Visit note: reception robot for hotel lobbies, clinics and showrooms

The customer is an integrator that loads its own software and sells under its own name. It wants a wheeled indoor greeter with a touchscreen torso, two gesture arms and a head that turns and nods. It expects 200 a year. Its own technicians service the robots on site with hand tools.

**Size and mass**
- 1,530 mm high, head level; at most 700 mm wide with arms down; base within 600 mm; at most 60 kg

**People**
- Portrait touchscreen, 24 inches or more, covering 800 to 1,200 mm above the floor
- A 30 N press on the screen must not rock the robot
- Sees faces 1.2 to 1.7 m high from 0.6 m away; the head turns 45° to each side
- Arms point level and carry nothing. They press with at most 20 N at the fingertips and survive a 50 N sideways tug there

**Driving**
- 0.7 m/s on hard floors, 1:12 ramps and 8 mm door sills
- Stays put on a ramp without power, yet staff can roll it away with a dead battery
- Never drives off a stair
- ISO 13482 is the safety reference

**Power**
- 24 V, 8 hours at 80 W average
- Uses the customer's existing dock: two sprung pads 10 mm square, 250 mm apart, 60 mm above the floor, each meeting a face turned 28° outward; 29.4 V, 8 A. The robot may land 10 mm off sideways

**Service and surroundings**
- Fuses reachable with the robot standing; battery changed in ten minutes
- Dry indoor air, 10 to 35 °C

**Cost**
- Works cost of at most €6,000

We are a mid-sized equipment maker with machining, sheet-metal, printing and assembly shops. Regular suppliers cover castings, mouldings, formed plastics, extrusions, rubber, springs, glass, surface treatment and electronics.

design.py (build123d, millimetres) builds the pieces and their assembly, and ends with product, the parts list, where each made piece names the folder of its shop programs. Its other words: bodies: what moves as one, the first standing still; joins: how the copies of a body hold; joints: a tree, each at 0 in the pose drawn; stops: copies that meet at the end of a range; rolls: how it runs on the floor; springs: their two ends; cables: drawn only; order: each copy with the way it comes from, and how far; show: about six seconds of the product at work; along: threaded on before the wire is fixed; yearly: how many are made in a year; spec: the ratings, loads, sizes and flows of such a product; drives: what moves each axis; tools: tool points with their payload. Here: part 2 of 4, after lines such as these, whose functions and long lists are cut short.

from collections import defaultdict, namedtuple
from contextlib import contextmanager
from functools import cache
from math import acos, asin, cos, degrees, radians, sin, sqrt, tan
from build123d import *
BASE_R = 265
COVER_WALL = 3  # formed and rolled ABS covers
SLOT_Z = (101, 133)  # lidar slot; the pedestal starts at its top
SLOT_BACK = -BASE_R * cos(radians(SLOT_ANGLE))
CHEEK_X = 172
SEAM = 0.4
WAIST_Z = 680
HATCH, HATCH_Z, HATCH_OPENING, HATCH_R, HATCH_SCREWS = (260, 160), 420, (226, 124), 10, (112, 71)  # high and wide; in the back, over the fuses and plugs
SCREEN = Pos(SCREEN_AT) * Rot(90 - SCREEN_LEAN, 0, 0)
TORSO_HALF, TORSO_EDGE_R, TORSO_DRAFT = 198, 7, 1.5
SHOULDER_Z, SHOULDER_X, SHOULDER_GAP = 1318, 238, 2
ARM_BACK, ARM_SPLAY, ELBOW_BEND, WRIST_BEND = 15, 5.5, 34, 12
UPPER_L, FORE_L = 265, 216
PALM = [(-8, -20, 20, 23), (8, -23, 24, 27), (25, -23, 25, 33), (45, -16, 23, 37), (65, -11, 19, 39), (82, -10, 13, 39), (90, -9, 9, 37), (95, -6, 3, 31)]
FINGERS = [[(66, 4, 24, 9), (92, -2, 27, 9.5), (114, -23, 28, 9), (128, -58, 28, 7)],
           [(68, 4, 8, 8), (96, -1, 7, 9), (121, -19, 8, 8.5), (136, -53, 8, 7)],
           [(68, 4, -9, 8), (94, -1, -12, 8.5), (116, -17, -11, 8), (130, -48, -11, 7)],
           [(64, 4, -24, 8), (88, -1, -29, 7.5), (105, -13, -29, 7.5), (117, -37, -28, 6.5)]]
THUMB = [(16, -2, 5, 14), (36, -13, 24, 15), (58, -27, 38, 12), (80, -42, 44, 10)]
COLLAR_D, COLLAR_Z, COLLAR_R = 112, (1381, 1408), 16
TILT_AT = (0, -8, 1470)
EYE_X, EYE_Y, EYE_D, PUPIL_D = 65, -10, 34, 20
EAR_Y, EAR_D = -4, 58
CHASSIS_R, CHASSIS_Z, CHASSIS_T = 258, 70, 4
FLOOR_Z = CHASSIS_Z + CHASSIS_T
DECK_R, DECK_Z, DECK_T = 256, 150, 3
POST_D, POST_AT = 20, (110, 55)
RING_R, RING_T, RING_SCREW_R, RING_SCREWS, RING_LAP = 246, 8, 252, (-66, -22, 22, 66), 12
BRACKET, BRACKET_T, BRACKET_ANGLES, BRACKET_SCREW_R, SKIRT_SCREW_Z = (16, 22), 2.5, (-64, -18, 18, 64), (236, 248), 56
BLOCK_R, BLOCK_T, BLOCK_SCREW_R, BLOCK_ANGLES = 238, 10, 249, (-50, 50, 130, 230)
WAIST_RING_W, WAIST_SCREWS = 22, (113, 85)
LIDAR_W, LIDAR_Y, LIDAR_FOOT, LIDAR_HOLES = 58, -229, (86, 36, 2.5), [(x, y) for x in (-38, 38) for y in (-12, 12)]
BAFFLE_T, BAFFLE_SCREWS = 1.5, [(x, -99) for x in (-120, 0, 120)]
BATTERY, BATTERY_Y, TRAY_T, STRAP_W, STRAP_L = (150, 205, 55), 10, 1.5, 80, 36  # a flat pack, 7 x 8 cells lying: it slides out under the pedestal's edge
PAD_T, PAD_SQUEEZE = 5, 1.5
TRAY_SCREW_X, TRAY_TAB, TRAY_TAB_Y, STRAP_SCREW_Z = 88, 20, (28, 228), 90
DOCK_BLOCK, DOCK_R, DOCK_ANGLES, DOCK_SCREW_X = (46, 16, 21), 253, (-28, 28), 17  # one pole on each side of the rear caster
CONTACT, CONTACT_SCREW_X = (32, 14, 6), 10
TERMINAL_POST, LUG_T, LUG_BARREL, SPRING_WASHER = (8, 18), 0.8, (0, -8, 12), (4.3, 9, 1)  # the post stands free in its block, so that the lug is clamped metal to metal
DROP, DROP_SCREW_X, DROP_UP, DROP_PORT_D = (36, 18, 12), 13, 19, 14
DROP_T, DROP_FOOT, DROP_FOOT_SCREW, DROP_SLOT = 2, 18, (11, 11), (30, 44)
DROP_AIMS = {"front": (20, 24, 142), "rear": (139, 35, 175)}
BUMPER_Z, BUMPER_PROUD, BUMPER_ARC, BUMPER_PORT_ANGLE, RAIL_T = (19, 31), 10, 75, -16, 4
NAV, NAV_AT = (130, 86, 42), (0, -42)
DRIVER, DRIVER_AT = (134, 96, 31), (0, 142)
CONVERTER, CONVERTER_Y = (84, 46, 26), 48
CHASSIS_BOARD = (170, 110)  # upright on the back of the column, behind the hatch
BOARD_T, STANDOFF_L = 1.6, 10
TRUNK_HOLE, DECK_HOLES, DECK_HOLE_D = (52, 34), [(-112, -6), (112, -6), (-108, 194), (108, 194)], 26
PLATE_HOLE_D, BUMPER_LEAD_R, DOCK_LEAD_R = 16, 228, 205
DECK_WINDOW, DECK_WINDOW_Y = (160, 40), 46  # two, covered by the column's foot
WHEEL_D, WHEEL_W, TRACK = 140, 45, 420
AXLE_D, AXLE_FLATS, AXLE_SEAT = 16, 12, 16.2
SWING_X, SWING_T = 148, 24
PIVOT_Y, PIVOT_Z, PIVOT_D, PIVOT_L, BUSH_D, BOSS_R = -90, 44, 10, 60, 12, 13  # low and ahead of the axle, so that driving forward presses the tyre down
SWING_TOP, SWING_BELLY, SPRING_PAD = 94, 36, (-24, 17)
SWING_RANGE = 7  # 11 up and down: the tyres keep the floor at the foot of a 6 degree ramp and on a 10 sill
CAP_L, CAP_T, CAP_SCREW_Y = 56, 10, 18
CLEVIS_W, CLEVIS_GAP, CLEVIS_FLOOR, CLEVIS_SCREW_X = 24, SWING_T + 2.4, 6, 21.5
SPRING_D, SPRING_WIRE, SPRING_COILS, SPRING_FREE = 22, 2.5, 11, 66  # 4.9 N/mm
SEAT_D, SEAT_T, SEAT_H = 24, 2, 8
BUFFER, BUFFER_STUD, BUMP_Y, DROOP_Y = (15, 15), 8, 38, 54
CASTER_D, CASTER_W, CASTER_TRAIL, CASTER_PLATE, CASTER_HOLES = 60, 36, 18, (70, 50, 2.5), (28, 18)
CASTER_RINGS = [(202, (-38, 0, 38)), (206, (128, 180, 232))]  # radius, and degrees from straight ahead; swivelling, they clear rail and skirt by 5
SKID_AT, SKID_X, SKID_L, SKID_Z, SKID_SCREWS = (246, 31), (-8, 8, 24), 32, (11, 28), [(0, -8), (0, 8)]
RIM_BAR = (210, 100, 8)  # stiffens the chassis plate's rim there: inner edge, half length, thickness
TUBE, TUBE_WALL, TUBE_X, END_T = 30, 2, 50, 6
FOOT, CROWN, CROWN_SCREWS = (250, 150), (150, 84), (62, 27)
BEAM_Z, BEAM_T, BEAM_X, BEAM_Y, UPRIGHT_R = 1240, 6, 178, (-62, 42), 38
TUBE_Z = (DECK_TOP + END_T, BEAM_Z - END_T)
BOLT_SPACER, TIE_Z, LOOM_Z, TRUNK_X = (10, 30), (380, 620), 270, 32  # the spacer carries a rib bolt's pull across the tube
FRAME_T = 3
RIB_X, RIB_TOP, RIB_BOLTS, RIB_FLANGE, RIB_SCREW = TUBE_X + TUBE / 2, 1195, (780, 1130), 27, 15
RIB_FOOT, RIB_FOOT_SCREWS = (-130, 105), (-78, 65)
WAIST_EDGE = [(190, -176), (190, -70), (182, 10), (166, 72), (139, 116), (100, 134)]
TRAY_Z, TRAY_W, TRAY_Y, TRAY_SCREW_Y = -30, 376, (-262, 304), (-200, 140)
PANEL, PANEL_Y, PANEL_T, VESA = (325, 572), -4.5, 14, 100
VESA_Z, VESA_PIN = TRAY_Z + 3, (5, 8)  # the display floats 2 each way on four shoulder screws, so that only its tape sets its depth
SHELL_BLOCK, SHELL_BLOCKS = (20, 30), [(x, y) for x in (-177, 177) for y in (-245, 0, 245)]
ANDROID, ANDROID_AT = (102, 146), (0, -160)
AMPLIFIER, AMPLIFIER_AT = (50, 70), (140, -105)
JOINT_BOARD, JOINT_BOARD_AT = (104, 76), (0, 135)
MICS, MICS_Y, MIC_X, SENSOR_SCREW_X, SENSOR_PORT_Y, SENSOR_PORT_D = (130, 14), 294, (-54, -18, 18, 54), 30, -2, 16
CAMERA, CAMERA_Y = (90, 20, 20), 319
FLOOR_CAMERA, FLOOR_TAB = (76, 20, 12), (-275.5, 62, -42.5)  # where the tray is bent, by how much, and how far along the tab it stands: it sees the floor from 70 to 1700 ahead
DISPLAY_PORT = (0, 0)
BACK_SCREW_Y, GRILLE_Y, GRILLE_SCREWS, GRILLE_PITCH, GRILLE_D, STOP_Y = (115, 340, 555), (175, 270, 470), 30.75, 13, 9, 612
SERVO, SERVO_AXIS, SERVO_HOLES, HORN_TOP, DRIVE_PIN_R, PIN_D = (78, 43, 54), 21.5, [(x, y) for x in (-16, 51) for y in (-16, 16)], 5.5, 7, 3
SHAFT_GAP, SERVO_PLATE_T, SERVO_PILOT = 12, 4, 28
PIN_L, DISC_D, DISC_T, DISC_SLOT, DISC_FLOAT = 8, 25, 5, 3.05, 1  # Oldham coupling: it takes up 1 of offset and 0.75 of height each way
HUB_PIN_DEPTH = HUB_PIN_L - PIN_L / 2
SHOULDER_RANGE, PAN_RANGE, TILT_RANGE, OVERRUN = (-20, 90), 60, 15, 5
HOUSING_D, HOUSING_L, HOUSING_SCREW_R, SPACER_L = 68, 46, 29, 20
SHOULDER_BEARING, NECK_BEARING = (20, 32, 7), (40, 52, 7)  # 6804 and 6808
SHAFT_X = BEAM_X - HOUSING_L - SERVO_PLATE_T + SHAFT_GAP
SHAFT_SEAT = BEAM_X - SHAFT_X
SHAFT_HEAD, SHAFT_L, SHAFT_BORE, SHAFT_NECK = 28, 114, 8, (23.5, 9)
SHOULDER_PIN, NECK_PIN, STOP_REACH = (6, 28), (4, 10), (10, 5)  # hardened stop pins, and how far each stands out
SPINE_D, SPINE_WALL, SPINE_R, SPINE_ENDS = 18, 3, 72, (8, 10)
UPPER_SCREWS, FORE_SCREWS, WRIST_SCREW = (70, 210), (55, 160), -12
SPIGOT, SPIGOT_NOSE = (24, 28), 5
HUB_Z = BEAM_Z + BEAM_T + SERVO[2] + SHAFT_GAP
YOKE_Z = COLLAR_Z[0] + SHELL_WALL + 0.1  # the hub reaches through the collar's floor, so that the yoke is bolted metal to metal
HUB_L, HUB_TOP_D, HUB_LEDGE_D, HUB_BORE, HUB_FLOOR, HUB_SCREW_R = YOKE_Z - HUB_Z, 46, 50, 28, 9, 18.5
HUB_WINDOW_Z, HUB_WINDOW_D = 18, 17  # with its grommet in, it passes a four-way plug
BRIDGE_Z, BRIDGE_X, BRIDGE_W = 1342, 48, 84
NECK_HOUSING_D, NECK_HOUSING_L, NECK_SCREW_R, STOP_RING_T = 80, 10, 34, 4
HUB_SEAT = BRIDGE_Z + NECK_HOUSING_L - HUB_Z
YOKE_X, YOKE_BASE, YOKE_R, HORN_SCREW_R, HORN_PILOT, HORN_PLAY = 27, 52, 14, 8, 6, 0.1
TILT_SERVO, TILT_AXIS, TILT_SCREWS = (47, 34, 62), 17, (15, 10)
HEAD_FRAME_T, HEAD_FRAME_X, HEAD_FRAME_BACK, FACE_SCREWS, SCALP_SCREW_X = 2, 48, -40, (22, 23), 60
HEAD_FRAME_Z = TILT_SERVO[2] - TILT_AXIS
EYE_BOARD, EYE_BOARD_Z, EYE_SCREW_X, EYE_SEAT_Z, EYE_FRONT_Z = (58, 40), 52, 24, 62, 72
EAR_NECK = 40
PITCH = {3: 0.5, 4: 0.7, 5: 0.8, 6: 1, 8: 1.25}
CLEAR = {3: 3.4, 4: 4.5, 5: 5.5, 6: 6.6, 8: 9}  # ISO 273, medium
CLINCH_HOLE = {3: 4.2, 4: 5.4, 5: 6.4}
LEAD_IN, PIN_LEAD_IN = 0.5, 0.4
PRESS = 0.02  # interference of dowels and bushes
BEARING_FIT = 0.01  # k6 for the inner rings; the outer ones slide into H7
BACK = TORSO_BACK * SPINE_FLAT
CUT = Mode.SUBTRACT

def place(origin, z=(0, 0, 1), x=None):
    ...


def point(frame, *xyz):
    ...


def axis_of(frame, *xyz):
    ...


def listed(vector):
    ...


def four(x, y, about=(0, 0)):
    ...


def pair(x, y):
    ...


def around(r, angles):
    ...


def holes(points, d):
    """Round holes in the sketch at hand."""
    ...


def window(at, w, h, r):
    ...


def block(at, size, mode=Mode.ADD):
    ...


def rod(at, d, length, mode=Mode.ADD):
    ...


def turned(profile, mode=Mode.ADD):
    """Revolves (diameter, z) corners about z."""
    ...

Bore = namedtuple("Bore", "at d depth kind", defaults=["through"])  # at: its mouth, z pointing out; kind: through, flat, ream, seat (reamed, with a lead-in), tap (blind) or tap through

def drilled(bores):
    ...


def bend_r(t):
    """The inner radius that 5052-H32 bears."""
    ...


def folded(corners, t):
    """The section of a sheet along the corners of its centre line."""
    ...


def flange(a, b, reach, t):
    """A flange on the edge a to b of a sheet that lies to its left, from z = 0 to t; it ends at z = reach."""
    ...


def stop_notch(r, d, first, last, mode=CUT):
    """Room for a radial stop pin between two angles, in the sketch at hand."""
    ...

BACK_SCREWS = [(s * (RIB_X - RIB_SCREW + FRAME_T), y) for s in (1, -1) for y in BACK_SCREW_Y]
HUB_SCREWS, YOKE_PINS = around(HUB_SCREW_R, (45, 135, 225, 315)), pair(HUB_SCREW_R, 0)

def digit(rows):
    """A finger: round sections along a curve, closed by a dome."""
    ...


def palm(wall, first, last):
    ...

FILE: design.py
@cache
def make_hand(side):
    wrist = Rot(0, -WRIST_BEND, 0)
    with BuildPart() as p:
        add(wrist * palm(0, PALM[0][0], PALM[-1][0]))
        for rows in (*FINGERS, THUMB):
            add(wrist * digit(rows))
        split(bisect_by=Plane.YZ.offset(SEAM))
        add(wrist * palm(3, 8, 84), mode=CUT)
        with BuildSketch(Plane.YZ.offset(1)):  # spigot on the spine
            with Locations((0, SPIGOT_NOSE / 2)):
                RectangleRounded(SPIGOT[1], SPIGOT[1] + SPIGOT_NOSE, 7)
        extrude(amount=-SPIGOT[0] - 1)
        drilled([Bore(place((-SPIGOT[0], 0, 0), (-1, 0, 0)), SPINE_D + 0.3, SPIGOT[0] + 16),
                 Bore(place((WRIST_SCREW, 0, -SPIGOT[1] / 2), (0, 0, -1)), CLEAR[4], SPIGOT[1] / 2), Bore(Pos(WRIST_SCREW, 0, SPIGOT[1] / 2 + SPIGOT_NOSE), 3.3, SPIGOT[1] / 2 + SPIGOT_NOSE)])
        if side < 0:
            mirror(about=Plane.XZ, mode=Mode.REPLACE)
    return p.part


EYE_L = EYE_FRONT_Z - EYE_SEAT_Z
EYE_RING = [(PUPIL_D, -2), (EYE_D + 3, -2), (EYE_D + 3, 0), (EYE_D, 0), (EYE_D, EYE_L - 1), (EYE_D - 2, EYE_L), (PUPIL_D, EYE_L)]
EYE_LENS = [(0, -4), (PUPIL_D + 3, -4), (PUPIL_D + 3, -2), (PUPIL_D - 0.1, -2), (PUPIL_D - 0.1, EYE_L - 0.5), (PUPIL_D - 2, EYE_L + 0.5), (0, EYE_L + 0.5)]
EAR_CAP = [(0, -6), (EAR_NECK + 6, -6), (EAR_NECK + 6, -3.6), (EAR_NECK, -3.6), (EAR_NECK, 0), (EAR_D, 0), (EAR_D, 1.5), (EAR_D - 18, 5), (0, 5)]


def revolved(profile, bores=()):
    with BuildPart() as p:
        turned(profile)
        drilled(bores)
    return p.part


@cache
def make_eye_ring():
    return revolved(EYE_RING)


@cache
def make_eye_lens():
    return revolved(EYE_LENS)


@cache
def make_ear_cap():
    return revolved(EAR_CAP)


# ======== Chassis and suspension
def ears(size, at):
    """The four mounting holes of a boxed unit, 5 beyond its ends."""
    return four(size[0] / 2 + 5, size[1] / 2 - 10, at)


def corners(size, at=(0, 0)):
    """The four mounting holes of a board."""
    return four(size[0] / 2 - 5, size[1] / 2 - 5, at)


def on_rim(r, angles):
    return around(r, [a - 90 for a in angles])


SWING_MID = SWING_X + SWING_T / 2
CLEVIS_SCREWS = {s: [(s * SWING_MID + x, PIVOT_Y) for x in (-CLEVIS_SCREW_X, CLEVIS_SCREW_X)] for s in (1, -1)}
CASTERS = [xy for ring in CASTER_RINGS for xy in on_rim(*ring)]
SKIDS = [Pos(*SKID_AT, 0), Pos(-SKID_AT[0], SKID_AT[1], 0) * Rot(0, 0, 180)]
DOCKS = [Rot(0, 0, a) * Pos(0, DOCK_R, CHASSIS_Z - DOCK_BLOCK[2]) for a in DOCK_ANGLES]
DOCK_SCREWS = pair(DOCK_SCREW_X, 0)
SKIRT_SCREWS = on_rim(RING_SCREW_R, RING_SCREWS)
BRACKET_SCREWS = {a: [around(r, [90 + a])[0] for r in BRACKET_SCREW_R] for a in BRACKET_ANGLES}
TRAY_SCREWS = [xy for y in TRAY_TAB_Y for xy in pair(TRAY_SCREW_X, y)]
DROP_BRACKETS = [(end, Rot(0, 0, s * angle) * Pos(0, -r, 0)) for end, (angle, _, r) in DROP_AIMS.items() for s in (-1, 1)]
PLATE_HOLES = [*around(DOCK_LEAD_R, [90 + a for a in DOCK_ANGLES]), *on_rim(BUMPER_LEAD_R, [BUMPER_PORT_ANGLE])]
CHASSIS_BOARD_HOLES = [*corners(CHASSIS_BOARD), *((0, y) for _, y in corners(CHASSIS_BOARD)[:2])]


def in_plan(frames, points):
    return [tuple(point(at, *xy, 0))[:2] for at in frames for xy in points]


@cache
def make_chassis_plate():
    nose = PIVOT_Y - BOSS_R - 3
    with BuildPart() as p:
        with BuildSketch():
            Circle(CHASSIS_R)
            for side in (1, -1):
                window((side * TRACK / 2, 0), WHEEL_W + 8, WHEEL_D + 14, 6)
                window((side * (SWING_MID - 8), 0), SWING_T + 60, 2 * SWING_BELLY + 12, 6)
                window((side * SWING_MID, nose / 2), SWING_T + 5, -nose, 2)
            holes(PLATE_HOLES, PLATE_HOLE_D)
            holes(four(*POST_AT), CLEAR[8])
            holes(CLEVIS_SCREWS[1] + CLEVIS_SCREWS[-1] + in_plan(SKIDS, SKID_SCREWS), CLEAR[6])
            holes(on_rim(BLOCK_SCREW_R - 1, BLOCK_ANGLES), 12)  # for the key that screws on the pedestal
            holes([xy for at in CASTERS for xy in four(*CASTER_HOLES, at)], 5)
            holes([*SKIRT_SCREWS, *sum(BRACKET_SCREWS.values(), []), *TRAY_SCREWS, *ears(NAV, NAV_AT), *in_plan(DOCKS, DOCK_SCREWS), *pair(SWING_MID, DROOP_Y)], 4)
            holes([(x, LIDAR_Y + y) for x, y in LIDAR_HOLES], 3)
        extrude(amount=CHASSIS_T)
    return p.part


@cache
def make_rim_bar():  # welded on the chassis plate; turned over, it serves the right side
    inner, half, t = RIM_BAR
    with BuildPart() as p:
        with BuildSketch():
            Circle(CHASSIS_R)
            with Locations((CHASSIS_R, 0)):
                Rectangle(2 * (CHASSIS_R - inner), 2 * half, mode=Mode.INTERSECT)
            window((TRACK / 2, 0), WHEEL_W + 8, WHEEL_D + 14, 6)
            holes(in_plan(SKIDS[:1], SKID_SCREWS), CLEAR[6])
        extrude(amount=t)
    return p.part


SKID_BORES = [Bore(Pos(x, y, CHASSIS_Z), 6, 16, "tap") for x, y in SKID_SCREWS]


@cache
def make_skid():
    """Hangs under the rim, with its toe below the skirt; bevelled ends lead it over what it meets."""
    (inner, outer, toe), (low, top), half, bevel = SKID_X, SKID_Z, SKID_L / 2, 10
    with BuildPart() as p:
        with BuildSketch(Plane.XZ):
            Polygon((inner, CHASSIS_Z), (inner, low), (toe, low), (toe, top), (outer, top), (outer, CHASSIS_Z), align=None)
        extrude(amount=half, both=True)
        with BuildSketch(Plane.YZ):
            Polygon((-half, CHASSIS_Z), (-half, low + bevel), (bevel - half, low), (half - bevel, low), (half, low + bevel), (half, CHASSIS_Z), align=None)
        extrude(amount=2 * toe, both=True, mode=Mode.INTERSECT)
        drilled(SKID_BORES)
    return p.part


@cache
def make_deck():
    with BuildPart() as p:
        with BuildSketch():
            Circle(DECK_R)
            for side in (1, -1):
                window((side * (SWING_X + SWING_T + 52), 0), 100, 170, 12)
                window((0, side * DECK_WINDOW_Y), *DECK_WINDOW, 12)
            window((0, 0), *TRUNK_HOLE, 12)
            for end, at in DROP_BRACKETS:  # round each beam
                beam = Axis(drop_seat(end).position, axis_of(drop_seat(end)))
                window(at * Pos(0, beam.intersect(Plane.XY.offset(-DECK_T / 2)).Y), *DROP_SLOT, 5)
            holes(DECK_HOLES, DECK_HOLE_D)
            holes(four(*POST_AT), CLEAR[8])
            holes(in_plan([at for _, at in DROP_BRACKETS], pair(*DROP_FOOT_SCREW)), 3)
            holes([*on_rim(BLOCK_SCREW_R, BLOCK_ANGLES), *BAFFLE_SCREWS, *ears(DRIVER, DRIVER_AT), *pair(SWING_MID, BUMP_Y)], CLINCH_HOLE[4])
            holes(pair(SWING_MID, 0), CLINCH_HOLE[5])
        extrude(amount=DECK_T)
    return p.part


DROP_BORES = [Bore(Pos(x, y, 0) * Rot(180, 0, 0), 3, 7) for x, y in pair(DROP_SCREW_X, 0)]


def drop_seat(end):
    """Where the sensor lies on its bracket, z along the beam."""
    return Pos(0, 0, DROP_T / 2) * Rot(90 + DROP_AIMS[end][1], 0, 0) * Pos(0, DROP_UP, DROP_T / 2)


@cache
def make_drop_bracket(end):
    t, corner = DROP_T, Vector(0, DROP_T / 2)
    with BuildPart() as p:
        with BuildSketch(Plane.YZ):
            add(folded([corner + Vector(0, DROP_UP + DROP[1] / 2 + 2).rotate(Axis.Z, DROP_AIMS[end][1]), corner, (DROP_FOOT, t / 2)], t))
        extrude(amount=DROP[0] / 2, both=True)
        drilled([Bore(drop_seat(end), DROP_PORT_D, t), *(Bore(drop_seat(end) * Pos(x, y, 0), CLEAR[3], t) for x, y in pair(DROP_SCREW_X, 0))])
        drilled(Bore(Pos(x, y, t), CLEAR[3], t) for x, y in pair(*DROP_FOOT_SCREW))
    return p.part


POST_L = DECK_Z - FLOOR_Z
POST = [(0, 0), (POST_D - 1, 0), (POST_D, LEAD_IN), (POST_D, POST_L - LEAD_IN), (POST_D - 1, POST_L), (0, POST_L)]
POST_BORES = [Bore(Pos(0, 0, POST_L), 8, 20, "tap"), Bore(Rot(180, 0, 0), 8, 20, "tap")]


@cache
def make_post():
    return revolved(POST, POST_BORES)


AXLE_Z = WHEEL_D / 2
BELLY_Z = AXLE_Z - AXLE_FLATS / 2 + 0.5  # the cap bears on the axle, not on the arm
CAP_BORES = [Bore(place((s * CAP_SCREW_Y, BELLY_Z, SWING_T / 2), (0, -1, 0)), 6, 16, "tap") for s in (1, -1)]
SEAT_BORE = Bore(place((0, SWING_TOP, SWING_T / 2), (0, 1, 0)), 5, 10, "tap")


def swung(y, z, angle):
    """The point of the swing arm that meets a point of the chassis when the arm has risen by an angle."""
    return Vector(PIVOT_Y, PIVOT_Z) + Vector(y - PIVOT_Y, z - PIVOT_Z).rotate(Axis.Z, -angle)


def swing_arm_outline():
    """Seen from the side: x to the rear, y up. The spring stands over the axle, and the tail lies flat on a buffer at each end of the range."""
    nose = [(PIVOT_Y - BOSS_R, PIVOT_Z + s * BOSS_R) for s in (1, -1)]
    belly = [(PIVOT_Y + 2 * BOSS_R, nose[1][1]), (-SWING_BELLY, BELLY_Z), (CAP_L / 2 + 4, BELLY_Z)]
    tail = [*(swung(DROOP_Y + y, FLOOR_Z + BUFFER[1], -SWING_RANGE) for y in (-15, 11)), *(swung(BUMP_Y + y, DECK_Z - BUFFER[1], SWING_RANGE) for y in (10, -16))]
    back = [(SPRING_PAD[1], SWING_TOP), (SPRING_PAD[0], SWING_TOP), (PIVOT_Y + BOSS_R + 3, nose[0][1])]
    with BuildSketch() as s:
        Polygon(*nose, *belly, *tail, *back, align=None)
        for rounded, r in ((nose, BOSS_R - 1), ([*belly[:2], tail[0], *back], 7), ([belly[2], *tail[1:]], 2)):
            fillet([s.vertices().sort_by_distance(Vector(at))[0] for at in rounded], r)
    return s.sketch


@cache
def make_swing_arm():
    with BuildPart() as p:
        extrude(swing_arm_outline(), SWING_T, dir=(0, 0, 1))
        block((0, AXLE_Z, 0), (AXLE_SEAT, AXLE_FLATS, SWING_T), CUT)
        rod((PIVOT_Y, PIVOT_Z, 0), BUSH_D, SWING_T, CUT)
        chamfer([e for e in p.edges().filter_by(GeomType.CIRCLE) if abs(e.radius - BUSH_D / 2) < 0.01], LEAD_IN)
        drilled([*CAP_BORES, SEAT_BORE])
    return p.part


@cache
def make_axle_cap():
    with BuildPart() as p:
        with BuildSketch():
            RectangleRounded(SWING_T, CAP_L, 4)
            holes([(0, s * CAP_SCREW_Y) for s in (1, -1)], CLEAR[6])
        extrude(amount=CAP_T)
    return p.part


CLEVIS_FOOT = CHASSIS_Z - PIVOT_Z
PIVOT_BLOCK_BORES = [Bore(place((PIVOT_L / 2, 0, CLEVIS_W / 2), (1, 0, 0)), PIVOT_D, PIVOT_L + 2, "seat"),  # for the ISO 7379 shoulder, through both cheeks in one pass
                     *(Bore(place((s * CLEVIS_SCREW_X, -CLEVIS_FOOT, CLEVIS_W / 2), (0, -1, 0)), 6, 14, "tap") for s in (1, -1))]


def pivot_block_outline():
    """A clevis, seen from behind and standing on its foot; it hangs under the chassis plate."""
    with BuildSketch() as s:
        with Locations((0, -CLEVIS_FOOT)):
            Rectangle(PIVOT_L, CLEVIS_FOOT + BOSS_R, align=(Align.CENTER, Align.MIN))
        with Locations((0, CLEVIS_FLOOR - CLEVIS_FOOT)):
            RectangleRounded(CLEVIS_GAP, 2 * (CLEVIS_FOOT + BOSS_R), 6.5, align=(Align.CENTER, Align.MIN), mode=CUT)
        chamfer(s.vertices().group_by(Axis.Y)[-1], 1)
    return s.sketch


@cache
def make_pivot_block():
    with BuildPart() as p:
        extrude(pivot_block_outline(), CLEVIS_W, dir=(0, 0, 1))
        drilled(PIVOT_BLOCK_BORES)
    return p.part


SPRING_L, SPRING_BORE = DECK_Z - SWING_TOP - 2 * SEAT_T, SPRING_D - 2 * SPRING_WIRE
SPRING_SEAT = [(CLEAR[5], 0), (SEAT_D, 0), (SEAT_D, SEAT_T), (SPRING_BORE - 0.6, SEAT_T), (SPRING_BORE - 0.6, SEAT_H - 4), (SPRING_BORE - 3, SEAT_H), (CLEAR[5], SEAT_H)]


@cache
def make_spring_seat():
    return revolved(SPRING_SEAT)


@cache
def make_wheel_spring():
    return revolved([(SPRING_BORE, 0), (SPRING_D, 0), (SPRING_D, SPRING_L), (SPRING_BORE, SPRING_L)])


BATTERY_BACK = BATTERY_Y + BATTERY[1] + 0.25
STRAP_SCREWS = [place((s * TRAY_SCREW_X, BATTERY_BACK, STRAP_SCREW_Z), (0, 1, 0)) for s in (1, -1)]


@cache
def make_battery_tray():
    """Open to the rear, where two ears take the strap's screws."""
    t, half, front = TRAY_T, BATTERY[0] / 2 + 0.5 - TRAY_T, BATTERY_Y + TRAY_T
    sides, root, tip = (TRAY_TAB_Y[0] + 15, BATTERY_BACK - 32), BATTERY_BACK + t, TRAY_SCREW_X + TRAY_TAB / 2
    with BuildPart() as p:
        with BuildSketch():
            with Locations((0, front)):
                Rectangle(2 * half, TRAY_TAB_Y[1] - front, align=(Align.CENTER, Align.MIN))
            with Locations((0, TRAY_TAB_Y[0])):
                RectangleRounded(2 * tip, TRAY_TAB, 3)
            with Locations((0, root)):
                Rectangle(2 * tip, TRAY_TAB, align=(Align.CENTER, Align.MIN))
            window((0, sum(sides) / 2), 100, 120, 15)
            holes(TRAY_SCREWS, CLEAR[4])
        extrude(amount=t)
        flange((half, sides[0]), (half, sides[1]), 25, t)
        flange((-half, sides[1]), (-half, sides[0]), 25, t)
        flange((-50, front), (50, front), 18, t)
        for x in (-tip, tip - TRAY_TAB):
            flange((x, root), (x + TRAY_TAB, root), STRAP_SCREW_Z - FLOOR_Z + 8, t)
        drilled(Bore(Pos(0, 0, -FLOOR_Z) * at, CLINCH_HOLE[4], t) for at in STRAP_SCREWS)
    return p.part


@cache
def make_battery_strap():
    t, back, bar = TRAY_T, BATTERY_BACK + TRAY_T / 2, STRAP_SCREW_Z - FLOOR_Z
    top = t + BATTERY[2] + PAD_T - PAD_SQUEEZE + t / 2
    with BuildPart() as p:
        with BuildSketch(Plane.YZ):
            add(folded([(back, bar), (back, top), (back - STRAP_L, top)], t))
        extrude(amount=STRAP_W / 2, both=True)
        with BuildSketch(Plane.XZ.offset(-BATTERY_BACK)):
            with Locations((0, bar)):
                RectangleRounded(2 * TRAY_SCREW_X + TRAY_TAB, TRAY_TAB, 4)
                holes(pair(TRAY_SCREW_X, 0), CLEAR[4])
        extrude(amount=-t)
    return p.part


@cache
def make_battery_pad():
    with BuildPart() as p:
        with BuildSketch():
            RectangleRounded(STRAP_W - 4, STRAP_L - 8, 3)
        extrude(amount=PAD_T)
    return p.part


@cache
def make_lidar_baffle():
    """The dark floor and back wall of the slot; it hangs under the deck."""
    t, floor = BAFFLE_T, SLOT_Z[0] - BAFFLE_T / 2
    with BuildPart() as p:
        with BuildSketch(Plane.YZ):
            add(folded([(-BASE_R, floor), (SLOT_BACK + 1, floor), (SLOT_BACK + 1, DECK_Z - t / 2), (BAFFLE_SCREWS[0][1] + 8, DECK_Z - t / 2)], t))
        extrude(amount=CHEEK_X - 0.5, both=True)
        with BuildSketch():
            Circle(BASE_R - COVER_WALL - 1)
            window((0, LIDAR_Y - 10), LIDAR_W + 2, LIDAR_W + 22, 2)
        extrude(amount=DECK_Z, mode=Mode.INTERSECT)
        drilled(Bore(Pos(x, y, DECK_Z), CLEAR[4], t) for x, y in BAFFLE_SCREWS)
    return p.part


DOCK_FACE = place((0, DOCK_BLOCK[1] / 2, DOCK_BLOCK[2] / 2), (0, 1, 0), (1, 0, 0))
CONTACT_SCREWS = pair(CONTACT_SCREW_X, 0)
DOCK_BORES = [Bore(DOCK_FACE * Pos(x, y, 0), d, DOCK_BLOCK[1] + 1) for (x, y), d in (((0, 0), TERMINAL_POST[0] + 0.5), *((xy, CLEAR[3]) for xy in CONTACT_SCREWS))]


def dock_block_outline():
    with BuildSketch() as s:
        RectangleRounded(*DOCK_BLOCK[:2], 3)
    return s.sketch


@cache
def make_dock_block():
    with BuildPart() as p:
        extrude(dock_block_outline(), DOCK_BLOCK[2], dir=(0, 0, 1))
        drilled([*(Bore(Pos(x, y, DOCK_BLOCK[2]), CLEAR[4], DOCK_BLOCK[2]) for x, y in DOCK_SCREWS), *DOCK_BORES])
    return p.part


@cache
def make_dock_contact():
    with BuildPart() as p:
        with BuildSketch():
            RectangleRounded(*CONTACT[:2], 3)
            holes(CONTACT_SCREWS, 3)
            holes([(0, 0)], 4)
        extrude(amount=CONTACT[2])
    return p.part


# ======== Column and torso frame
CONVERTER_SCREWS = {s: [(i * (CONVERTER[0] / 2 + 5), s * CONVERTER_Y) for i in (1, -1)] for s in (1, -1)}


@cache
def make_column_foot():
    with BuildPart() as p:
        with BuildSketch():
            RectangleRounded(*FOOT, 15)
            window((0, 0), *TRUNK_HOLE, 12)
            for s in (1, -1):
                window((s * (FOOT[0] / 2 - 10), DECK_HOLES[0][1]), 60, 62, 14)
            holes(four(*POST_AT), CLEAR[8])
            holes(CONVERTER_SCREWS[1] + CONVERTER_SCREWS[-1], 4)
        extrude(amount=END_T)
    return p.part


TUBE_L = TUBE_Z[1] - TUBE_Z[0]
TUBE_BORES = [Bore(place((s * TUBE / 2, 0, z - TUBE_Z[0]), (s, 0, 0)), d, 2 * TUBE_WALL) for z in RIB_BOLTS for s, d in ((1, CLEAR[6]), (-1, BOLT_SPACER[0] + 0.3))]
# for the chassis board, in both faces so that one tube serves left and right
TUBE_BORES += [Bore(place((0, s * TUBE / 2, HATCH_Z + up - TUBE_Z[0]), (0, s, 0)), 3, TUBE_WALL, "tap through") for up, across in CHASSIS_BOARD_HOLES if across > 0 for s in (1, -1)]


@cache
def make_column_tube():
    with BuildPart() as p:
        with BuildSketch():
            RectangleRounded(TUBE, TUBE, 2 * TUBE_WALL)
            window((0, 0), TUBE - 2 * TUBE_WALL, TUBE - 2 * TUBE_WALL, TUBE_WALL)
        extrude(amount=TUBE_L)
        drilled(TUBE_BORES)
    return p.part


@cache
def make_column_crown():
    with BuildPart() as p:
        with BuildSketch():
            RectangleRounded(*CROWN, 8)
            window((0, 0), 50, 56, 8)  # clears the pan servo's screws
            holes(four(*CROWN_SCREWS), 6)
        extrude(amount=END_T)
    return p.part


RIB_FEET = [(s * (RIB_X + FRAME_T + RIB_SCREW), y) for s in (1, -1) for y in RIB_FOOT_SCREWS]


@cache
def make_waist_plate():
    with BuildPart() as p:
        with BuildSketch():
            with BuildLine():
                Polyline((0, WAIST_EDGE[0][1]), *WAIST_EDGE[:2])
                ThreePointArc(*WAIST_EDGE[1:4])
                ThreePointArc(*WAIST_EDGE[3:])
                Line(WAIST_EDGE[-1], (0, WAIST_EDGE[-1][1]))
                mirror(about=Plane.YZ)
            make_face()
            window((0, 0), CROWN[0] + 6, CROWN[1] + 6, 10)
            holes(four(*WAIST_SCREWS), CLEAR[4])
            holes(RIB_FEET, CLINCH_HOLE[5])
        extrude(amount=FRAME_T)
    return p.part


RIB_Z = WAIST_Z + FRAME_T
TRAY_BACK = TRAY_Z - FRAME_T
TRAY_SCREWS_AT = [(s * (RIB_X + FRAME_T + RIB_SCREW), y) for s in (1, -1) for y in TRAY_SCREW_Y]


@cache
def make_torso_rib(side):
    """Leans the screen and the back shell on the column; built as it stands on the left."""
    t, bend, frame = FRAME_T, FRAME_T + bend_r(FRAME_T), Plane((RIB_X, 0, 0), (0, 1, 0), (1, 0, 0))
    flat = lambda at, *xyz: Vector(*tuple(point(at, *xyz))[1:])
    front = [flat(SCREEN, 0, y, TRAY_BACK - bend) for y in (TRAY_SCREW_Y[1] + 45, TRAY_SCREW_Y[0] - 45)]
    back = [flat(BACK, 0, y, -COVER_WALL - bend) for y in (BACK_SCREW_Y[0] - 15, BACK_SCREW_Y[-1] + 20)]
    foot = [Vector(y, RIB_Z + bend) for y in RIB_FOOT]
    with BuildPart() as p:
        with BuildSketch():
            Polygon(*front, foot[0] + (-12, 12), *foot, foot[1] + (10, 10), *back, (back[1].X - 14, RIB_TOP), (front[0].X + 14, RIB_TOP), align=None)
            with Locations(*[(0, z) for z in RIB_BOLTS]):
                SlotOverall(CLEAR[6] + 2.4, CLEAR[6], 90, mode=CUT)  # sets the torso on the pedestal's height
            for y, z, w, h in ((-110, 830, 120, 170), (-85, 1040, 80, 170), (68, 830, 70, 170), (60, 1040, 56, 170)):
                window((y, z), w, h, 20)
        extrude(amount=t)
        flange(*front, t + RIB_FLANGE, t)
        flange(*foot, t + RIB_FLANGE, t)
        flange(*back, t - RIB_FLANGE, t)
        local = frame.location.inverse()
        drilled(Bore(local * SCREEN * Pos(x, y, TRAY_BACK), CLEAR[5], t) for x, y in TRAY_SCREWS_AT if x > 0)
        drilled(Bore(local * Pos(x, y, RIB_Z + t), CLEAR[5], t) for x, y in RIB_FEET if x > 0)
        drilled(Bore(local * BACK * Pos(x, y, -COVER_WALL), CLINCH_HOLE[4], t) for x, y in BACK_SCREWS if x < 0)
        if side < 0:
            mirror(about=Plane.XY, mode=Mode.REPLACE)
    return p.part


TRAY_STANDOFFS = [*corners(ANDROID, ANDROID_AT), *corners(AMPLIFIER, AMPLIFIER_AT), *corners(JOINT_BOARD, JOINT_BOARD_AT)]
SENSOR_SEATS = {"Microphone array": Pos(0, MICS_Y, 0), "Camera": Pos(0, CAMERA_Y, 0), "Floor camera": Pos(0, FLOOR_TAB[0], 0) * Rot(FLOOR_TAB[1], 0, 0) * Pos(0, FLOOR_TAB[2], 0)}  # from the tray's face


@cache
def make_torso_tray():
    t = FRAME_T
    with BuildPart() as p:
        with BuildSketch():
            with Locations((0, sum(TRAY_Y) / 2)):
                RectangleRounded(TRAY_W, TRAY_Y[1] - TRAY_Y[0], 25)
            with Locations((0, TRAY_Y[1])):
                RectangleRounded(CAMERA[0], 2 * (CAMERA_Y - TRAY_Y[1]) + CAMERA[1], 5)
            for x, y, w, h in ((-132, -125, 56, 190), (132, -195, 56, 60), (-132, 130, 56, 220), (132, 130, 56, 220), (0, 228, 160, 70), (*ANDROID_AT, 70, 130), (*JOINT_BOARD_AT, 70, 70), (*DISPLAY_PORT, 70, 110)):
                window((x, y), w, h, 15)
            holes(SHELL_BLOCKS, CLEAR[4])
            holes(four(VESA / 2, VESA / 2), CLEAR[VESA_PIN[0]])
            holes(TRAY_STANDOFFS, CLINCH_HOLE[3])
            holes(TRAY_SCREWS_AT, CLINCH_HOLE[5])
        extrude(amount=t)
        bend_y, dip, reach = FLOOR_TAB
        corner = Vector(bend_y + t / 2 * tan(radians(dip / 2)), t / 2)
        with BuildSketch(Plane.YZ):
            add(folded([corner + Vector(16, 0), corner, corner + Vector(reach - 12, 0).rotate(Axis.Z, dip)], t))
        extrude(amount=FLOOR_CAMERA[0] / 2, both=True)
        for seat in SENSOR_SEATS.values():
            drilled(Bore(Pos(0, 0, t) * seat * Pos(*xy, 0), d, t) for xy, d in (((0, SENSOR_PORT_Y), SENSOR_PORT_D), *((xy, CLEAR[3]) for xy in pair(SENSOR_SCREW_X, 0))))
    return p.part


# ======== Shoulder and neck drives
HOUSING_OUTER, HOUSING_INNER = around(HOUSING_SCREW_R, (45, 135, 225, 315)), around(HOUSING_SCREW_R, (90, 180, 270))

PAN_SERVO = Pos(0, 0, BEAM_Z + BEAM_T + SERVO[2]) * Rot(0, 0, -90)
PAN_SERVO_SCREWS = [tuple(point(PAN_SERVO, x, y, 0))[:2] for x, y in SERVO_HOLES]


@cache
def make_shoulder_beam():
    t, middle, root = BEAM_T, sum(BEAM_Y) / 2, BEAM_Z + BEAM_T + bend_r(BEAM_T)
    swing = [ARM_BACK - 90 - a for a in (SHOULDER_RANGE[1] + OVERRUN, SHOULDER_RANGE[0] - OVERRUN)]
    with BuildPart() as p:
        with BuildSketch(Plane.XZ.offset(-middle)):
            x, top = BEAM_X + t / 2, SHOULDER_Z + UPRIGHT_R + 1
            add(folded([(-x, top), (-x, BEAM_Z + t / 2), (x, BEAM_Z + t / 2), (x, top)], t))
        extrude(amount=(BEAM_Y[1] - BEAM_Y[0]) / 2, both=True)
        with BuildSketch(Plane.YZ):
            Polygon((BEAM_Y[0], BEAM_Z), (BEAM_Y[1], BEAM_Z), (BEAM_Y[1], root + 4), (UPRIGHT_R, SHOULDER_Z), (-UPRIGHT_R, SHOULDER_Z), (BEAM_Y[0], root + 4), align=None)
            with Locations((0, SHOULDER_Z)):
                Circle(UPRIGHT_R)
                Circle(SHAFT_HEAD / 2 + 0.5, mode=CUT)
                holes(HOUSING_OUTER, CLEAR[4])
                stop_notch(23, SHOULDER_PIN[0], *swing)
        extrude(amount=TORSO_HALF, both=True, mode=Mode.INTERSECT)
        drilled(Bore(Pos(x, y, BEAM_Z + t), CLEAR[6], t) for x, y in four(*CROWN_SCREWS))
        drilled(Bore(Pos(x, y, BEAM_Z + t), CLEAR[3], t) for x, y in PAN_SERVO_SCREWS)
    return p.part


def bearing_housing(d, length, bearing, depth, lip):
    """A ring with a seat from the top down to a lip."""
    c, seat = LEAD_IN, bearing[1]
    return [(lip, c), (lip + 2 * c, 0), (d - 2 * c, 0), (d, c), (d, length - c), (d - 2 * c, length), (seat + 2 * c, length), (seat, length - c), (seat, length - depth), (lip, length - depth)]


SEAT_DEPTH = 2 * SHOULDER_BEARING[2] + SPACER_L
SHOULDER_HOUSING = bearing_housing(HOUSING_D, HOUSING_L, SHOULDER_BEARING, SEAT_DEPTH, 29)
SHOULDER_HOUSING_BORES = [*(Bore(Pos(x, y, HOUSING_L), 4, 10, "tap") for x, y in HOUSING_OUTER), *(Bore(Pos(x, y, 0) * Rot(180, 0, 0), 4, 10, "tap") for x, y in HOUSING_INNER)]
SPACER = [(28, 0), (SHOULDER_BEARING[1] - 0.8, 0), (SHOULDER_BEARING[1] - 0.2, 0.3), (SHOULDER_BEARING[1] - 0.2, SPACER_L - 0.3), (SHOULDER_BEARING[1] - 0.8, SPACER_L), (28, SPACER_L)]
SHAFT_SPACER = [(SHOULDER_BEARING[0] + 0.8, 0), (SHAFT_NECK[0], 0), (SHAFT_NECK[0], SPACER_L), (SHOULDER_BEARING[0] + 0.8, SPACER_L), (SHOULDER_BEARING[0] + 0.2, SPACER_L - 0.3), (SHOULDER_BEARING[0] + 0.2, 0.3)]
CIRCLIP_GROOVE = (19, SHAFT_SEAT - SEAT_DEPTH - 1.3, SHAFT_SEAT - SEAT_DEPTH)  # DIN 471, 20 x 1.2
SPINE_IN_SHAFT = SHOULDER_X - SHAFT_X


def journal(bearing, groove, length):
    """A bearing's seat, with its lead-in and its ring's groove."""
    d, (floor, z0, z1) = bearing[0] + BEARING_FIT, groove
    return [(d - 2 * LEAD_IN, 0), (d, LEAD_IN), (d, z0), (floor, z0), (floor, z1), (d, z1), (d, length)]


SHAFT_HEAD_Z = SHAFT_SEAT + SHAFT_NECK[1]
SHOULDER_SHAFT = [(0, 64), (SHAFT_BORE, 64), (SHAFT_BORE, 0), *journal(SHOULDER_BEARING, CIRCLIP_GROOVE, SHAFT_SEAT),
                  (SHAFT_NECK[0], SHAFT_SEAT), (SHAFT_NECK[0], SHAFT_HEAD_Z), (SHAFT_HEAD - 1, SHAFT_HEAD_Z), (SHAFT_HEAD, SHAFT_HEAD_Z + LEAD_IN), (SHAFT_HEAD, SHAFT_L - 1), (SHAFT_HEAD - 2, SHAFT_L), (0, SHAFT_L)]
SPINE_SEAT = Pos(0, 0, SPINE_IN_SHAFT) * Rot(0, 90 - ARM_SPLAY, 0)
SPINE_SCREW = place((0, SHAFT_HEAD / 2 - 3, SPINE_IN_SHAFT), (0, 1, 0))
DRIVE_PINS, HORN_PINS = around(DRIVE_PIN_R, (90, 270)), around(DRIVE_PIN_R, (0, 180))
SHAFT_STOP = place((SHAFT_NECK[0] / 2, 0, SHAFT_SEAT + SHOULDER_PIN[0] / 2 + 1), (1, 0, 0))
SPINE_SCREW_BORES = [Bore(SPINE_SCREW * Pos(0, 0, 3), 9, 3, "flat"), Bore(SPINE_SCREW, CLEAR[5], 8), Bore(SPINE_SCREW * Pos(0, 0, -12), 5, 15, "tap through")]
SHOULDER_SHAFT_BORES = [Bore(SPINE_SEAT * Pos(0, 0, 17), SPINE_D + 0.25, 17 + SPINE_ENDS[0], "ream"), Bore(Pos(0, 0, SHAFT_L), 5, 9, "tap through"),  # the spine stops on the floor; a set screw takes up its play
                        Bore(SHAFT_STOP, SHOULDER_PIN[0] - PRESS, SHOULDER_PIN[1] - STOP_REACH[0], "seat"), *(Bore(Pos(x, y, 0) * Rot(180, 0, 0), PIN_D - PRESS, PIN_L / 2, "seat") for x, y in DRIVE_PINS)]


@cache
def make_shoulder_housing():
    return revolved(SHOULDER_HOUSING, SHOULDER_HOUSING_BORES)


@cache
def make_bearing_spacer():
    return revolved(SPACER)


@cache
def make_shaft_spacer():
    return revolved(SHAFT_SPACER)


DISC = [(0, 0), (DISC_D - 1, 0), (DISC_D, LEAD_IN), (DISC_D, DISC_T - LEAD_IN), (DISC_D - 1, DISC_T), (0, DISC_T)]


@cache
def make_coupling_disc():
    """The horn's pins slide in two of its slots, and the shaft's in the two across them."""
    with BuildPart() as p:
        turned(DISC)
        with BuildSketch():
            with PolarLocations(DRIVE_PIN_R, 4):
                SlotCenterToCenter(2 * DISC_FLOAT, DISC_SLOT)
        extrude(amount=DISC_T, mode=CUT)
        chamfer([e for face in p.faces().filter_by(Plane.XY) for wire in face.inner_wires() for e in wire.edges()], LEAD_IN)
    return p.part


@cache
def make_shoulder_shaft():
    return revolved(SHOULDER_SHAFT, SPINE_SCREW_BORES + SHOULDER_SHAFT_BORES)


COUNTERSINK = 6.8  # ISO 10642 M3


@cache
def make_servo_plate():
    with BuildPart() as p:
        with BuildSketch():
            Circle(HOUSING_D / 2 + 2)
            with Locations((SERVO[0] - SERVO_AXIS + 3, 0)):
                RectangleRounded(50, SERVO[1] + 6, 6, align=(Align.MAX, Align.CENTER))
            holes([(0, 0)], SERVO_PILOT + 0.2)
            holes(HOUSING_INNER, CLEAR[4])
        extrude(amount=SERVO_PLATE_T)
        with Locations(*[(x, y, SERVO_PLATE_T) for x, y in SERVO_HOLES]):
            CounterSinkHole(CLEAR[3] / 2, COUNTERSINK / 2, SERVO_PLATE_T, 90)
    return p.part


ELBOW = Pos(UPPER_L, 0, 0) * Rot(0, -ELBOW_BEND, 0)
SPINE_HOLES = [(Pos(0, 0, 0), CLEAR[5]), *((Pos(x, 0, 0), CLEAR[4]) for x in UPPER_SCREWS), *((ELBOW * Pos(x, 0, 0), CLEAR[4]) for x in (*FORE_SCREWS, FORE_L + WRIST_SCREW))]


@cache
def make_arm_spine():
    with BuildPart() as p:
        with BuildLine():
            FilletPolyline((-SPINE_ENDS[0], 0, 0), ELBOW.position, point(ELBOW, FORE_L + SPINE_ENDS[1], 0, 0), radius=SPINE_R)
        with BuildSketch(Plane.YZ.offset(-SPINE_ENDS[0])):
            Circle(SPINE_D / 2)
            Circle(SPINE_D / 2 - SPINE_WALL, mode=CUT)
        sweep()
        chamfer([e for face in p.faces().filter_by(GeomType.PLANE) for e in face.outer_wire().edges()], LEAD_IN)
        drilled(Bore(at * Pos(0, 0, SPINE_D), d, 2 * SPINE_D) for at, d in SPINE_HOLES)
    return p.part


NECK_SCREWS = around(NECK_SCREW_R, (45, 135, 225, 315))


@cache
def make_neck_bridge():
    t, foot, toe = FRAME_T, BEAM_Z + BEAM_T + FRAME_T / 2, CROWN_SCREWS[0] + 11
    x, top = BRIDGE_X - t / 2, BRIDGE_Z - t / 2
    with BuildPart() as p:
        with BuildSketch(Plane.XZ):
            add(folded([(-toe, foot), (-x, foot), (-x, top), (x, top), (x, foot), (toe, foot)], t))
        extrude(amount=BRIDGE_W / 2, both=True)
        drilled([Bore(Pos(0, 0, BRIDGE_Z), 48, t), *(Bore(Pos(x, y, BRIDGE_Z), CLINCH_HOLE[4], t) for x, y in NECK_SCREWS)])
        drilled(Bore(Pos(x, y, foot + t / 2), CLEAR[6], t) for x, y in four(*CROWN_SCREWS))
    return p.part


NECK_HOUSING = bearing_housing(NECK_HOUSING_D, NECK_HOUSING_L, NECK_BEARING, NECK_BEARING[2], 48)
NECK_HOUSING_BORES = [Bore(Pos(x, y, NECK_HOUSING_L), CLEAR[4], NECK_HOUSING_L + 1) for x, y in NECK_SCREWS]
HUB_GROOVE = (38.5, HUB_SEAT - NECK_BEARING[2] - 1.6, HUB_SEAT - NECK_BEARING[2])  # snap ring SW 40
HUB_LEDGE = COLLAR_Z[0] - HUB_Z
NECK_HUB = [(0, 0), *journal(NECK_BEARING, HUB_GROOVE, HUB_SEAT), (43, HUB_SEAT), (43, HUB_SEAT + 6), (HUB_TOP_D, HUB_SEAT + 7.5), (HUB_TOP_D, HUB_LEDGE - 5), (HUB_LEDGE_D, HUB_LEDGE - 3), (HUB_LEDGE_D, HUB_LEDGE),
            (HUB_TOP_D, HUB_LEDGE), (HUB_TOP_D, HUB_L - LEAD_IN), (HUB_TOP_D - 1, HUB_L), (HUB_BORE + 1, HUB_L), (HUB_BORE, HUB_L - LEAD_IN), (HUB_BORE, HUB_FLOOR), (0, HUB_FLOOR)]
HUB_STOP = place((0, -21.5, HUB_SEAT + 2.5), (0, -1, 0))
HUB_WINDOW = place((0, NECK_BEARING[0] / 2, HUB_WINDOW_Z), (0, 1, 0))
NECK_HUB_BORES = [Bore(HUB_WINDOW * Pos(0, 0, 1), HUB_WINDOW_D, 12), Bore(HUB_STOP, NECK_PIN[0] - PRESS, NECK_PIN[1] - STOP_REACH[1], "seat"), *(Bore(Pos(x, y, HUB_L), 4, 12, "tap") for x, y in HUB_SCREWS),
                  *(Bore(Pos(x, y, HUB_L), PIN_D - PRESS, PIN_L - FRAME_T, "seat") for x, y in YOKE_PINS), *(Bore(Pos(y, x, 0) * Rot(180, 0, 0), PIN_D - PRESS, HUB_PIN_DEPTH, "seat") for x, y in DRIVE_PINS)]


@cache
def make_neck_housing():
    return revolved(NECK_HOUSING, NECK_HOUSING_BORES)


@cache
def make_neck_hub():
    return revolved(NECK_HUB, NECK_HUB_BORES)


@cache
def make_stop_ring():
    with BuildPart() as p:
        with BuildSketch():
            Circle(NECK_HOUSING_D / 2)
            holes([(0, 0)], 47)
            holes(NECK_SCREWS, CLEAR[4])
            stop_notch(27.5, NECK_PIN[0], -90 - PAN_RANGE - OVERRUN, -90 + PAN_RANGE + OVERRUN)
        extrude(amount=STOP_RING_T)
    return p.part


HORN_SCREWS = around(HORN_SCREW_R, (0, 180))


@cache
def make_yoke_cheek(side):
    t, (_, y, z) = FRAME_T, TILT_AT
    x, half, rise = side * (YOKE_X + t / 2), YOKE_BASE / 2, z - YOKE_Z
    with BuildPart() as p:
        with BuildSketch(Plane.XZ):
            add(folded([(side, t / 2), (x, t / 2), (x, rise + YOKE_R + 1)], t))
        extrude(amount=half, both=True)
        with BuildSketch(Plane.YZ):
            Polygon((-half, 0), (half, 0), (half, 4 * t), (y + YOKE_R, 24), (y + YOKE_R, rise), (y - YOKE_R, rise), (y - YOKE_R, 24), (-half, 4 * t), align=None)
            with Locations((y, rise)):
                Circle(YOKE_R)
                holes(HORN_SCREWS, CLEAR[3])
            with Locations((y, rise + YOKE_R)):  # the horn's pilot drops into this slot
                SlotCenterToCenter(2 * YOKE_R, HORN_PILOT + 2 * HORN_PLAY, 90, mode=CUT)
                Rectangle(HORN_PILOT + 2, HORN_PILOT + 2, 45, mode=CUT)
        extrude(amount=2 * YOKE_X, both=True, mode=Mode.INTERSECT)
        drilled([Bore(Pos(0, 0, t), HUB_BORE - 4, t), *(Bore(Pos(*xy, t), CLEAR[4], t) for xy in HUB_SCREWS), *(Bore(Pos(*xy, t), PIN_D + 0.1, t) for xy in YOKE_PINS)])
    return p.part


@cache
def make_head_frame():
    t = HEAD_FRAME_T
    x, web, tab, toe = HEAD_FRAME_X - t / 2, HEAD_FRAME_Z + t / 2, HEAD_FRAME_BACK + t / 2, SCALP_SCREW_X + 8
    with BuildPart() as p:
        with BuildSketch(Plane.XZ):
            add(folded([(-toe, tab), (-x, tab), (-x, web), (x, web), (x, tab), (toe, tab)], t))
        extrude(amount=YOKE_R, both=True)
        with BuildSketch(Plane.XY.offset(HEAD_FRAME_Z)):
            RectangleRounded(2 * FACE_SCREWS[0] + 14, 2 * FACE_SCREWS[1] + 12, 5)
        extrude(amount=t)
        drilled(Bore(Pos(x, y, HEAD_FRAME_Z + t), d, t) for at, d in ((FACE_SCREWS, 4), (TILT_SCREWS, CLEAR[3])) for x, y in four(*at))
        drilled(Bore(Pos(s * SCALP_SCREW_X, 0, HEAD_FRAME_BACK + t), CLINCH_HOLE[4], t) for s in (1, -1))
    return p.part


# ======== The maker's boards, bare
def bare_board(size, mounting):
    with BuildPart() as p:
        with BuildSketch():
            RectangleRounded(*size, 3)
            holes(mounting, 3.2)
        extrude(amount=BOARD_T)
    return p.part


EYE_BOARD_HOLES = [(s * EYE_SCREW_X, 0) for s in (1, -1)]


@cache
def make_chassis_board():
    return bare_board(CHASSIS_BOARD, CHASSIS_BOARD_HOLES)


@cache
def make_joint_board():
    return bare_board(JOINT_BOARD, corners(JOINT_BOARD))


@cache
def make_eye_board():
    return bare_board(EYE_BOARD, EYE_BOARD_HOLES)


# ======== Standard parts
HEADS = {"ISO4762": {3: (5.5, 3, 2.5), 4: (7, 4, 3), 5: (8.5, 5, 4), 6: (10, 6, 5), 8: (13, 8, 6)},  # across, high, key
         "ISO7380": {3: (5.7, 1.65, 2), 4: (7.6, 2.2, 2.5), 5: (9.5, 2.75, 3)},
         "ISO10642": {3: (6.7, 0, 2)},
         "TAPPING": {2.9: (5.5, 2.4, 2), 3.5: (6.6, 2.9, 2.5), 4.2: (8, 3.5, 3)}}


def hexagon(z, flats, height, mode=Mode.ADD):
    with BuildSketch(Plane.XY.offset(z)) as s:
        RegularPolygon(flats / 2, 6, major_radius=False)
    extrude(s.sketch, height, mode=mode)


@cache
def make_screw(size):
    kind, numbers = size.split()
    d, length = map(float, numbers.lstrip("M").split("x"))
    across, high, key = HEADS[kind][d]
    tip = [(0, -length), (0.2 * d, -length), (d, 0.8 * d - length)] if kind == "TAPPING" else [(0, -length), (0.78 * d, -length), (d, 0.11 * d - length)]
    head = {"ISO4762": [(d, 0), (across, 0), (across, 0.9 * high), (0.9 * across, high)], "ISO10642": [(d, (d - across) / 2), (across, 0)]}.get(
        kind, [(d, 0), (across, 0), (across, 0.2 * high), (0.8 * across, 0.7 * high), (0.5 * across, high)])
    with BuildPart() as p:
        turned([*tip, *head, (0, high)])
        hexagon(high - 0.4 * d, key, 0.4 * d, CUT)
    return p.part


@cache
def make_shoulder_screw(d, length, thread, thread_l, across, high):
    with BuildPart() as p:
        turned([(0, -length - thread_l), (thread - 1, -length - thread_l), (thread, 0.5 - length - thread_l), (thread, -length), (d - 0.02, -length), (d - 0.02, 0), (across, 0), (across, high), (0, high)])
        hexagon(high / 2, d / 2, high / 2, CUT)
    return p.part


@cache
def make_nut(d, flats, high):
    with BuildPart() as p:
        hexagon(0, flats, high)
        rod((0, 0, 0), d, high, CUT)
    return p.part


@cache
def make_ring(bore, outside, z0, z1):
    return revolved([(bore, z0), (outside, z0), (outside, z1), (bore, z1)])


@cache
def make_clinch_nut(d):
    across = {4: 7.9, 5: 8.7}[d]
    return revolved([(d, -0.9), (CLINCH_HOLE[d], -0.9), (CLINCH_HOLE[d], 0), (across, 0), (across, 2), (d, 2)])


@cache
def make_dowel(d, length):
    return revolved([(0, 0), (d - 0.6, 0), (d, 0.3), (d, length - 0.3), (d - 0.6, length), (0, length)])


@cache
def make_set_screw(d, length):
    with BuildPart() as p:
        turned([(0, -length), (0.7 * d, -length), (d, 0.15 * d - length), (d, 0), (0, 0)])
        hexagon(-0.6 * d, d / 2, 0.6 * d, CUT)
    return p.part


@cache
def make_bush():
    return revolved([(PIVOT_D + 0.03, -11), (BUSH_D + PRESS, -11), (BUSH_D + PRESS, 0), (18, 0), (18, 1), (PIVOT_D + 0.03, 1)])


@cache
def make_retaining_ring(groove, back, tips, t):  # its widths at back and tips; without lugs
    with BuildPart() as p:
        rod(((tips - back) / 2, 0, 0), groove + back + tips, t)
        rod((0, 0, 0), groove, t, CUT)
        block((groove / 2, 0, 0), (groove / 2, 2.5, t), CUT)
    return p.part


@cache
def make_grommet(w, h, r, t, lip=2):
    with BuildPart() as p:
        for z, grow, high in ((-1.5, 2 * lip, 1.5), (0, 0, t), (t, 2 * lip, 1.5)):
            with BuildSketch(Plane.XY.offset(z)):
                RectangleRounded(w + grow, h + grow, r + grow / 2) if w != h else Circle((w + grow) / 2)
                RectangleRounded(w - 4, h - 4, r - 2, mode=CUT) if w != h else Circle(w / 2 - 2, mode=CUT)
            extrude(amount=high)
    return p.part


@cache
def make_cable_tie():
    leads, t = 2 * (TUBE_X - TUBE / 2 - TRUNK_X) + 1, 1.2
    with BuildPart() as p:
        with BuildSketch():
            with Locations((-leads / 2, 0)):
                RectangleRounded(TUBE + leads + 2 * t, TUBE + 2 * t, 2 * TUBE_WALL + t)
                RectangleRounded(TUBE + leads, TUBE, 2 * TUBE_WALL, mode=CUT)
        extrude(amount=4.8)
    return p.part


@cache
def make_buffer():
    d, high = BUFFER
    return revolved([(0, -BUFFER_STUD), (4, -BUFFER_STUD), (4, 0), (d, 0), (d, high - 1), (d - 2, high), (0, high)])


POST_THREAD = 6


@cache
def make_board_post():
    with BuildPart() as p:
        hexagon(0, 5.5, STANDOFF_L)
        rod((0, 0, -POST_THREAD), 3, POST_THREAD)
        rod((0, 0, STANDOFF_L - POST_THREAD), 3, POST_THREAD, CUT)
    return p.part


@cache
def make_lug():
    """A ring terminal whose barrel stands square to its ring."""
    _, y, length = LUG_BARREL
    with BuildPart() as p:
        with BuildSketch():
            Circle(TERMINAL_POST[0] / 2)
            with Locations((0, y / 2)):
                Rectangle(4, -y)
            holes([(0, 0)], SPRING_WASHER[0])
        extrude(amount=LUG_T)
        rod((0, y, 0), 4.6, length)
    return p.part


@cache
def make_hub_grommet():
    d = HUB_WINDOW_D + 0.3
    return revolved([(d - 2, -7), (d, -7), (d, 0), (d + 2, 0), (d + 2, 1), (d - 2, 1)])


def socket(at, way, size=(12, 8)):
    """A keyed socket that stands 5 proud; its lead starts at its mouth."""
    block(place(Vector(at) - Vector(way) * 6, way, (0, 0, 1) if not way[2] else (0, 1, 0)), (*size[::-1], 6))


def tapped(bores):
    return [{"male": False, "d": d, "pitch": PITCH[d], "from": listed(at.position), "to": listed(point(at, 0, 0, -depth))} for at, d, depth, _ in bores]


WHEEL_MID = TRACK / 2 - SWING_X - SWING_T
BRAKE_FERRULE = (36, 0, 8.5)  # on the cover of the brake's hand release


@cache
def make_hub_stator():
    with BuildPart() as p:
        turned([(0, -SWING_T - 2), (AXLE_D, -SWING_T - 2), (AXLE_D, 0), (22, 0), (22, 3), (50, 3), (50, 14), (17, 14),
                (17, WHEEL_MID - 11), (104, WHEEL_MID - 11), (104, WHEEL_MID + 11), (17, WHEEL_MID + 11), (17, WHEEL_MID + 18), (0, WHEEL_MID + 18)])
        rod(place(BRAKE_FERRULE, (-1, 0, 0)), 8, 14)
        for s in (1, -1):
            block((s * (AXLE_FLATS / 2 + 5), 0, -SWING_T - 2), (10, 20, SWING_T + 2), CUT)
    return p.part


@cache
def make_hub_rotor():
    return revolved([(d, WHEEL_MID + z) for d, z in ((17.05, -21.9), (44, -21.9), (50, -19), (112, -19), (112, 19), (50, 19), (44, 22), (0, 22), (0, 19), (17.05, 19), (17.05, 13), (105, 13), (105, -13), (17.05, -13))])


@cache
def make_tyre():
    with BuildPart() as p:
        add(make_ring(112, WHEEL_D, WHEEL_MID - WHEEL_W / 2, WHEEL_MID + WHEEL_W / 2))
        fillet(p.edges().filter_by(GeomType.CIRCLE).group_by(SortBy.RADIUS)[-1], 9)
    return p.part


CASTER_RACE = (44, CHASSIS_Z - 6)  # across, height


@cache
def make_caster_plate():
    with BuildPart() as p:
        with BuildSketch(Plane.XY.offset(CHASSIS_Z)):
            RectangleRounded(*CASTER_PLATE[:2], 6)
            holes(four(*CASTER_HOLES), CLEAR[5])
        extrude(amount=-CASTER_PLATE[2])
        rod((0, 0, CASTER_RACE[1]), CASTER_RACE[0], 5)
        rod((0, 0, CASTER_RACE[1]), 12.1, 5, CUT)
    return p.part


@cache
def make_caster_fork():
    crown = CASTER_D + 1.5
    with BuildPart() as p:
        with BuildSketch(Plane.YZ):
            Polygon((-16, crown), (CASTER_TRAIL - 9, CASTER_D / 2), (CASTER_TRAIL + 9, CASTER_D / 2), (CASTER_TRAIL - 2, crown), align=None)
            with Locations((CASTER_TRAIL, CASTER_D / 2)):
                Circle(9)
                Circle(4.05, mode=CUT)
        extrude(amount=5, both=True)
        rod((0, 0, crown), CASTER_RACE[0], CASTER_RACE[1] - crown - 0.05)
        rod((0, 0, crown), 12, CASTER_RACE[1] - crown + 4.5)
    return p.part


@cache
def make_caster_wheel():
    half = [(0, CASTER_W / 2), (36, CASTER_W / 2), (CASTER_D - 4, CASTER_W / 2 - 1), (CASTER_D, CASTER_W / 2 - 3), (CASTER_D, 7.5), (CASTER_D - 4, 5.2), (8, 5.2)]
    return revolved([*half, *((d, -z) for d, z in half[::-1])])


BATTERY_PORTS = {name: (s * (BATTERY[0] / 2 + 5), BATTERY[1] / 2 - 26, z) for name, s, z in (("power", 1, 44), ("charge", -1, 46), ("switch", -1, 35))}
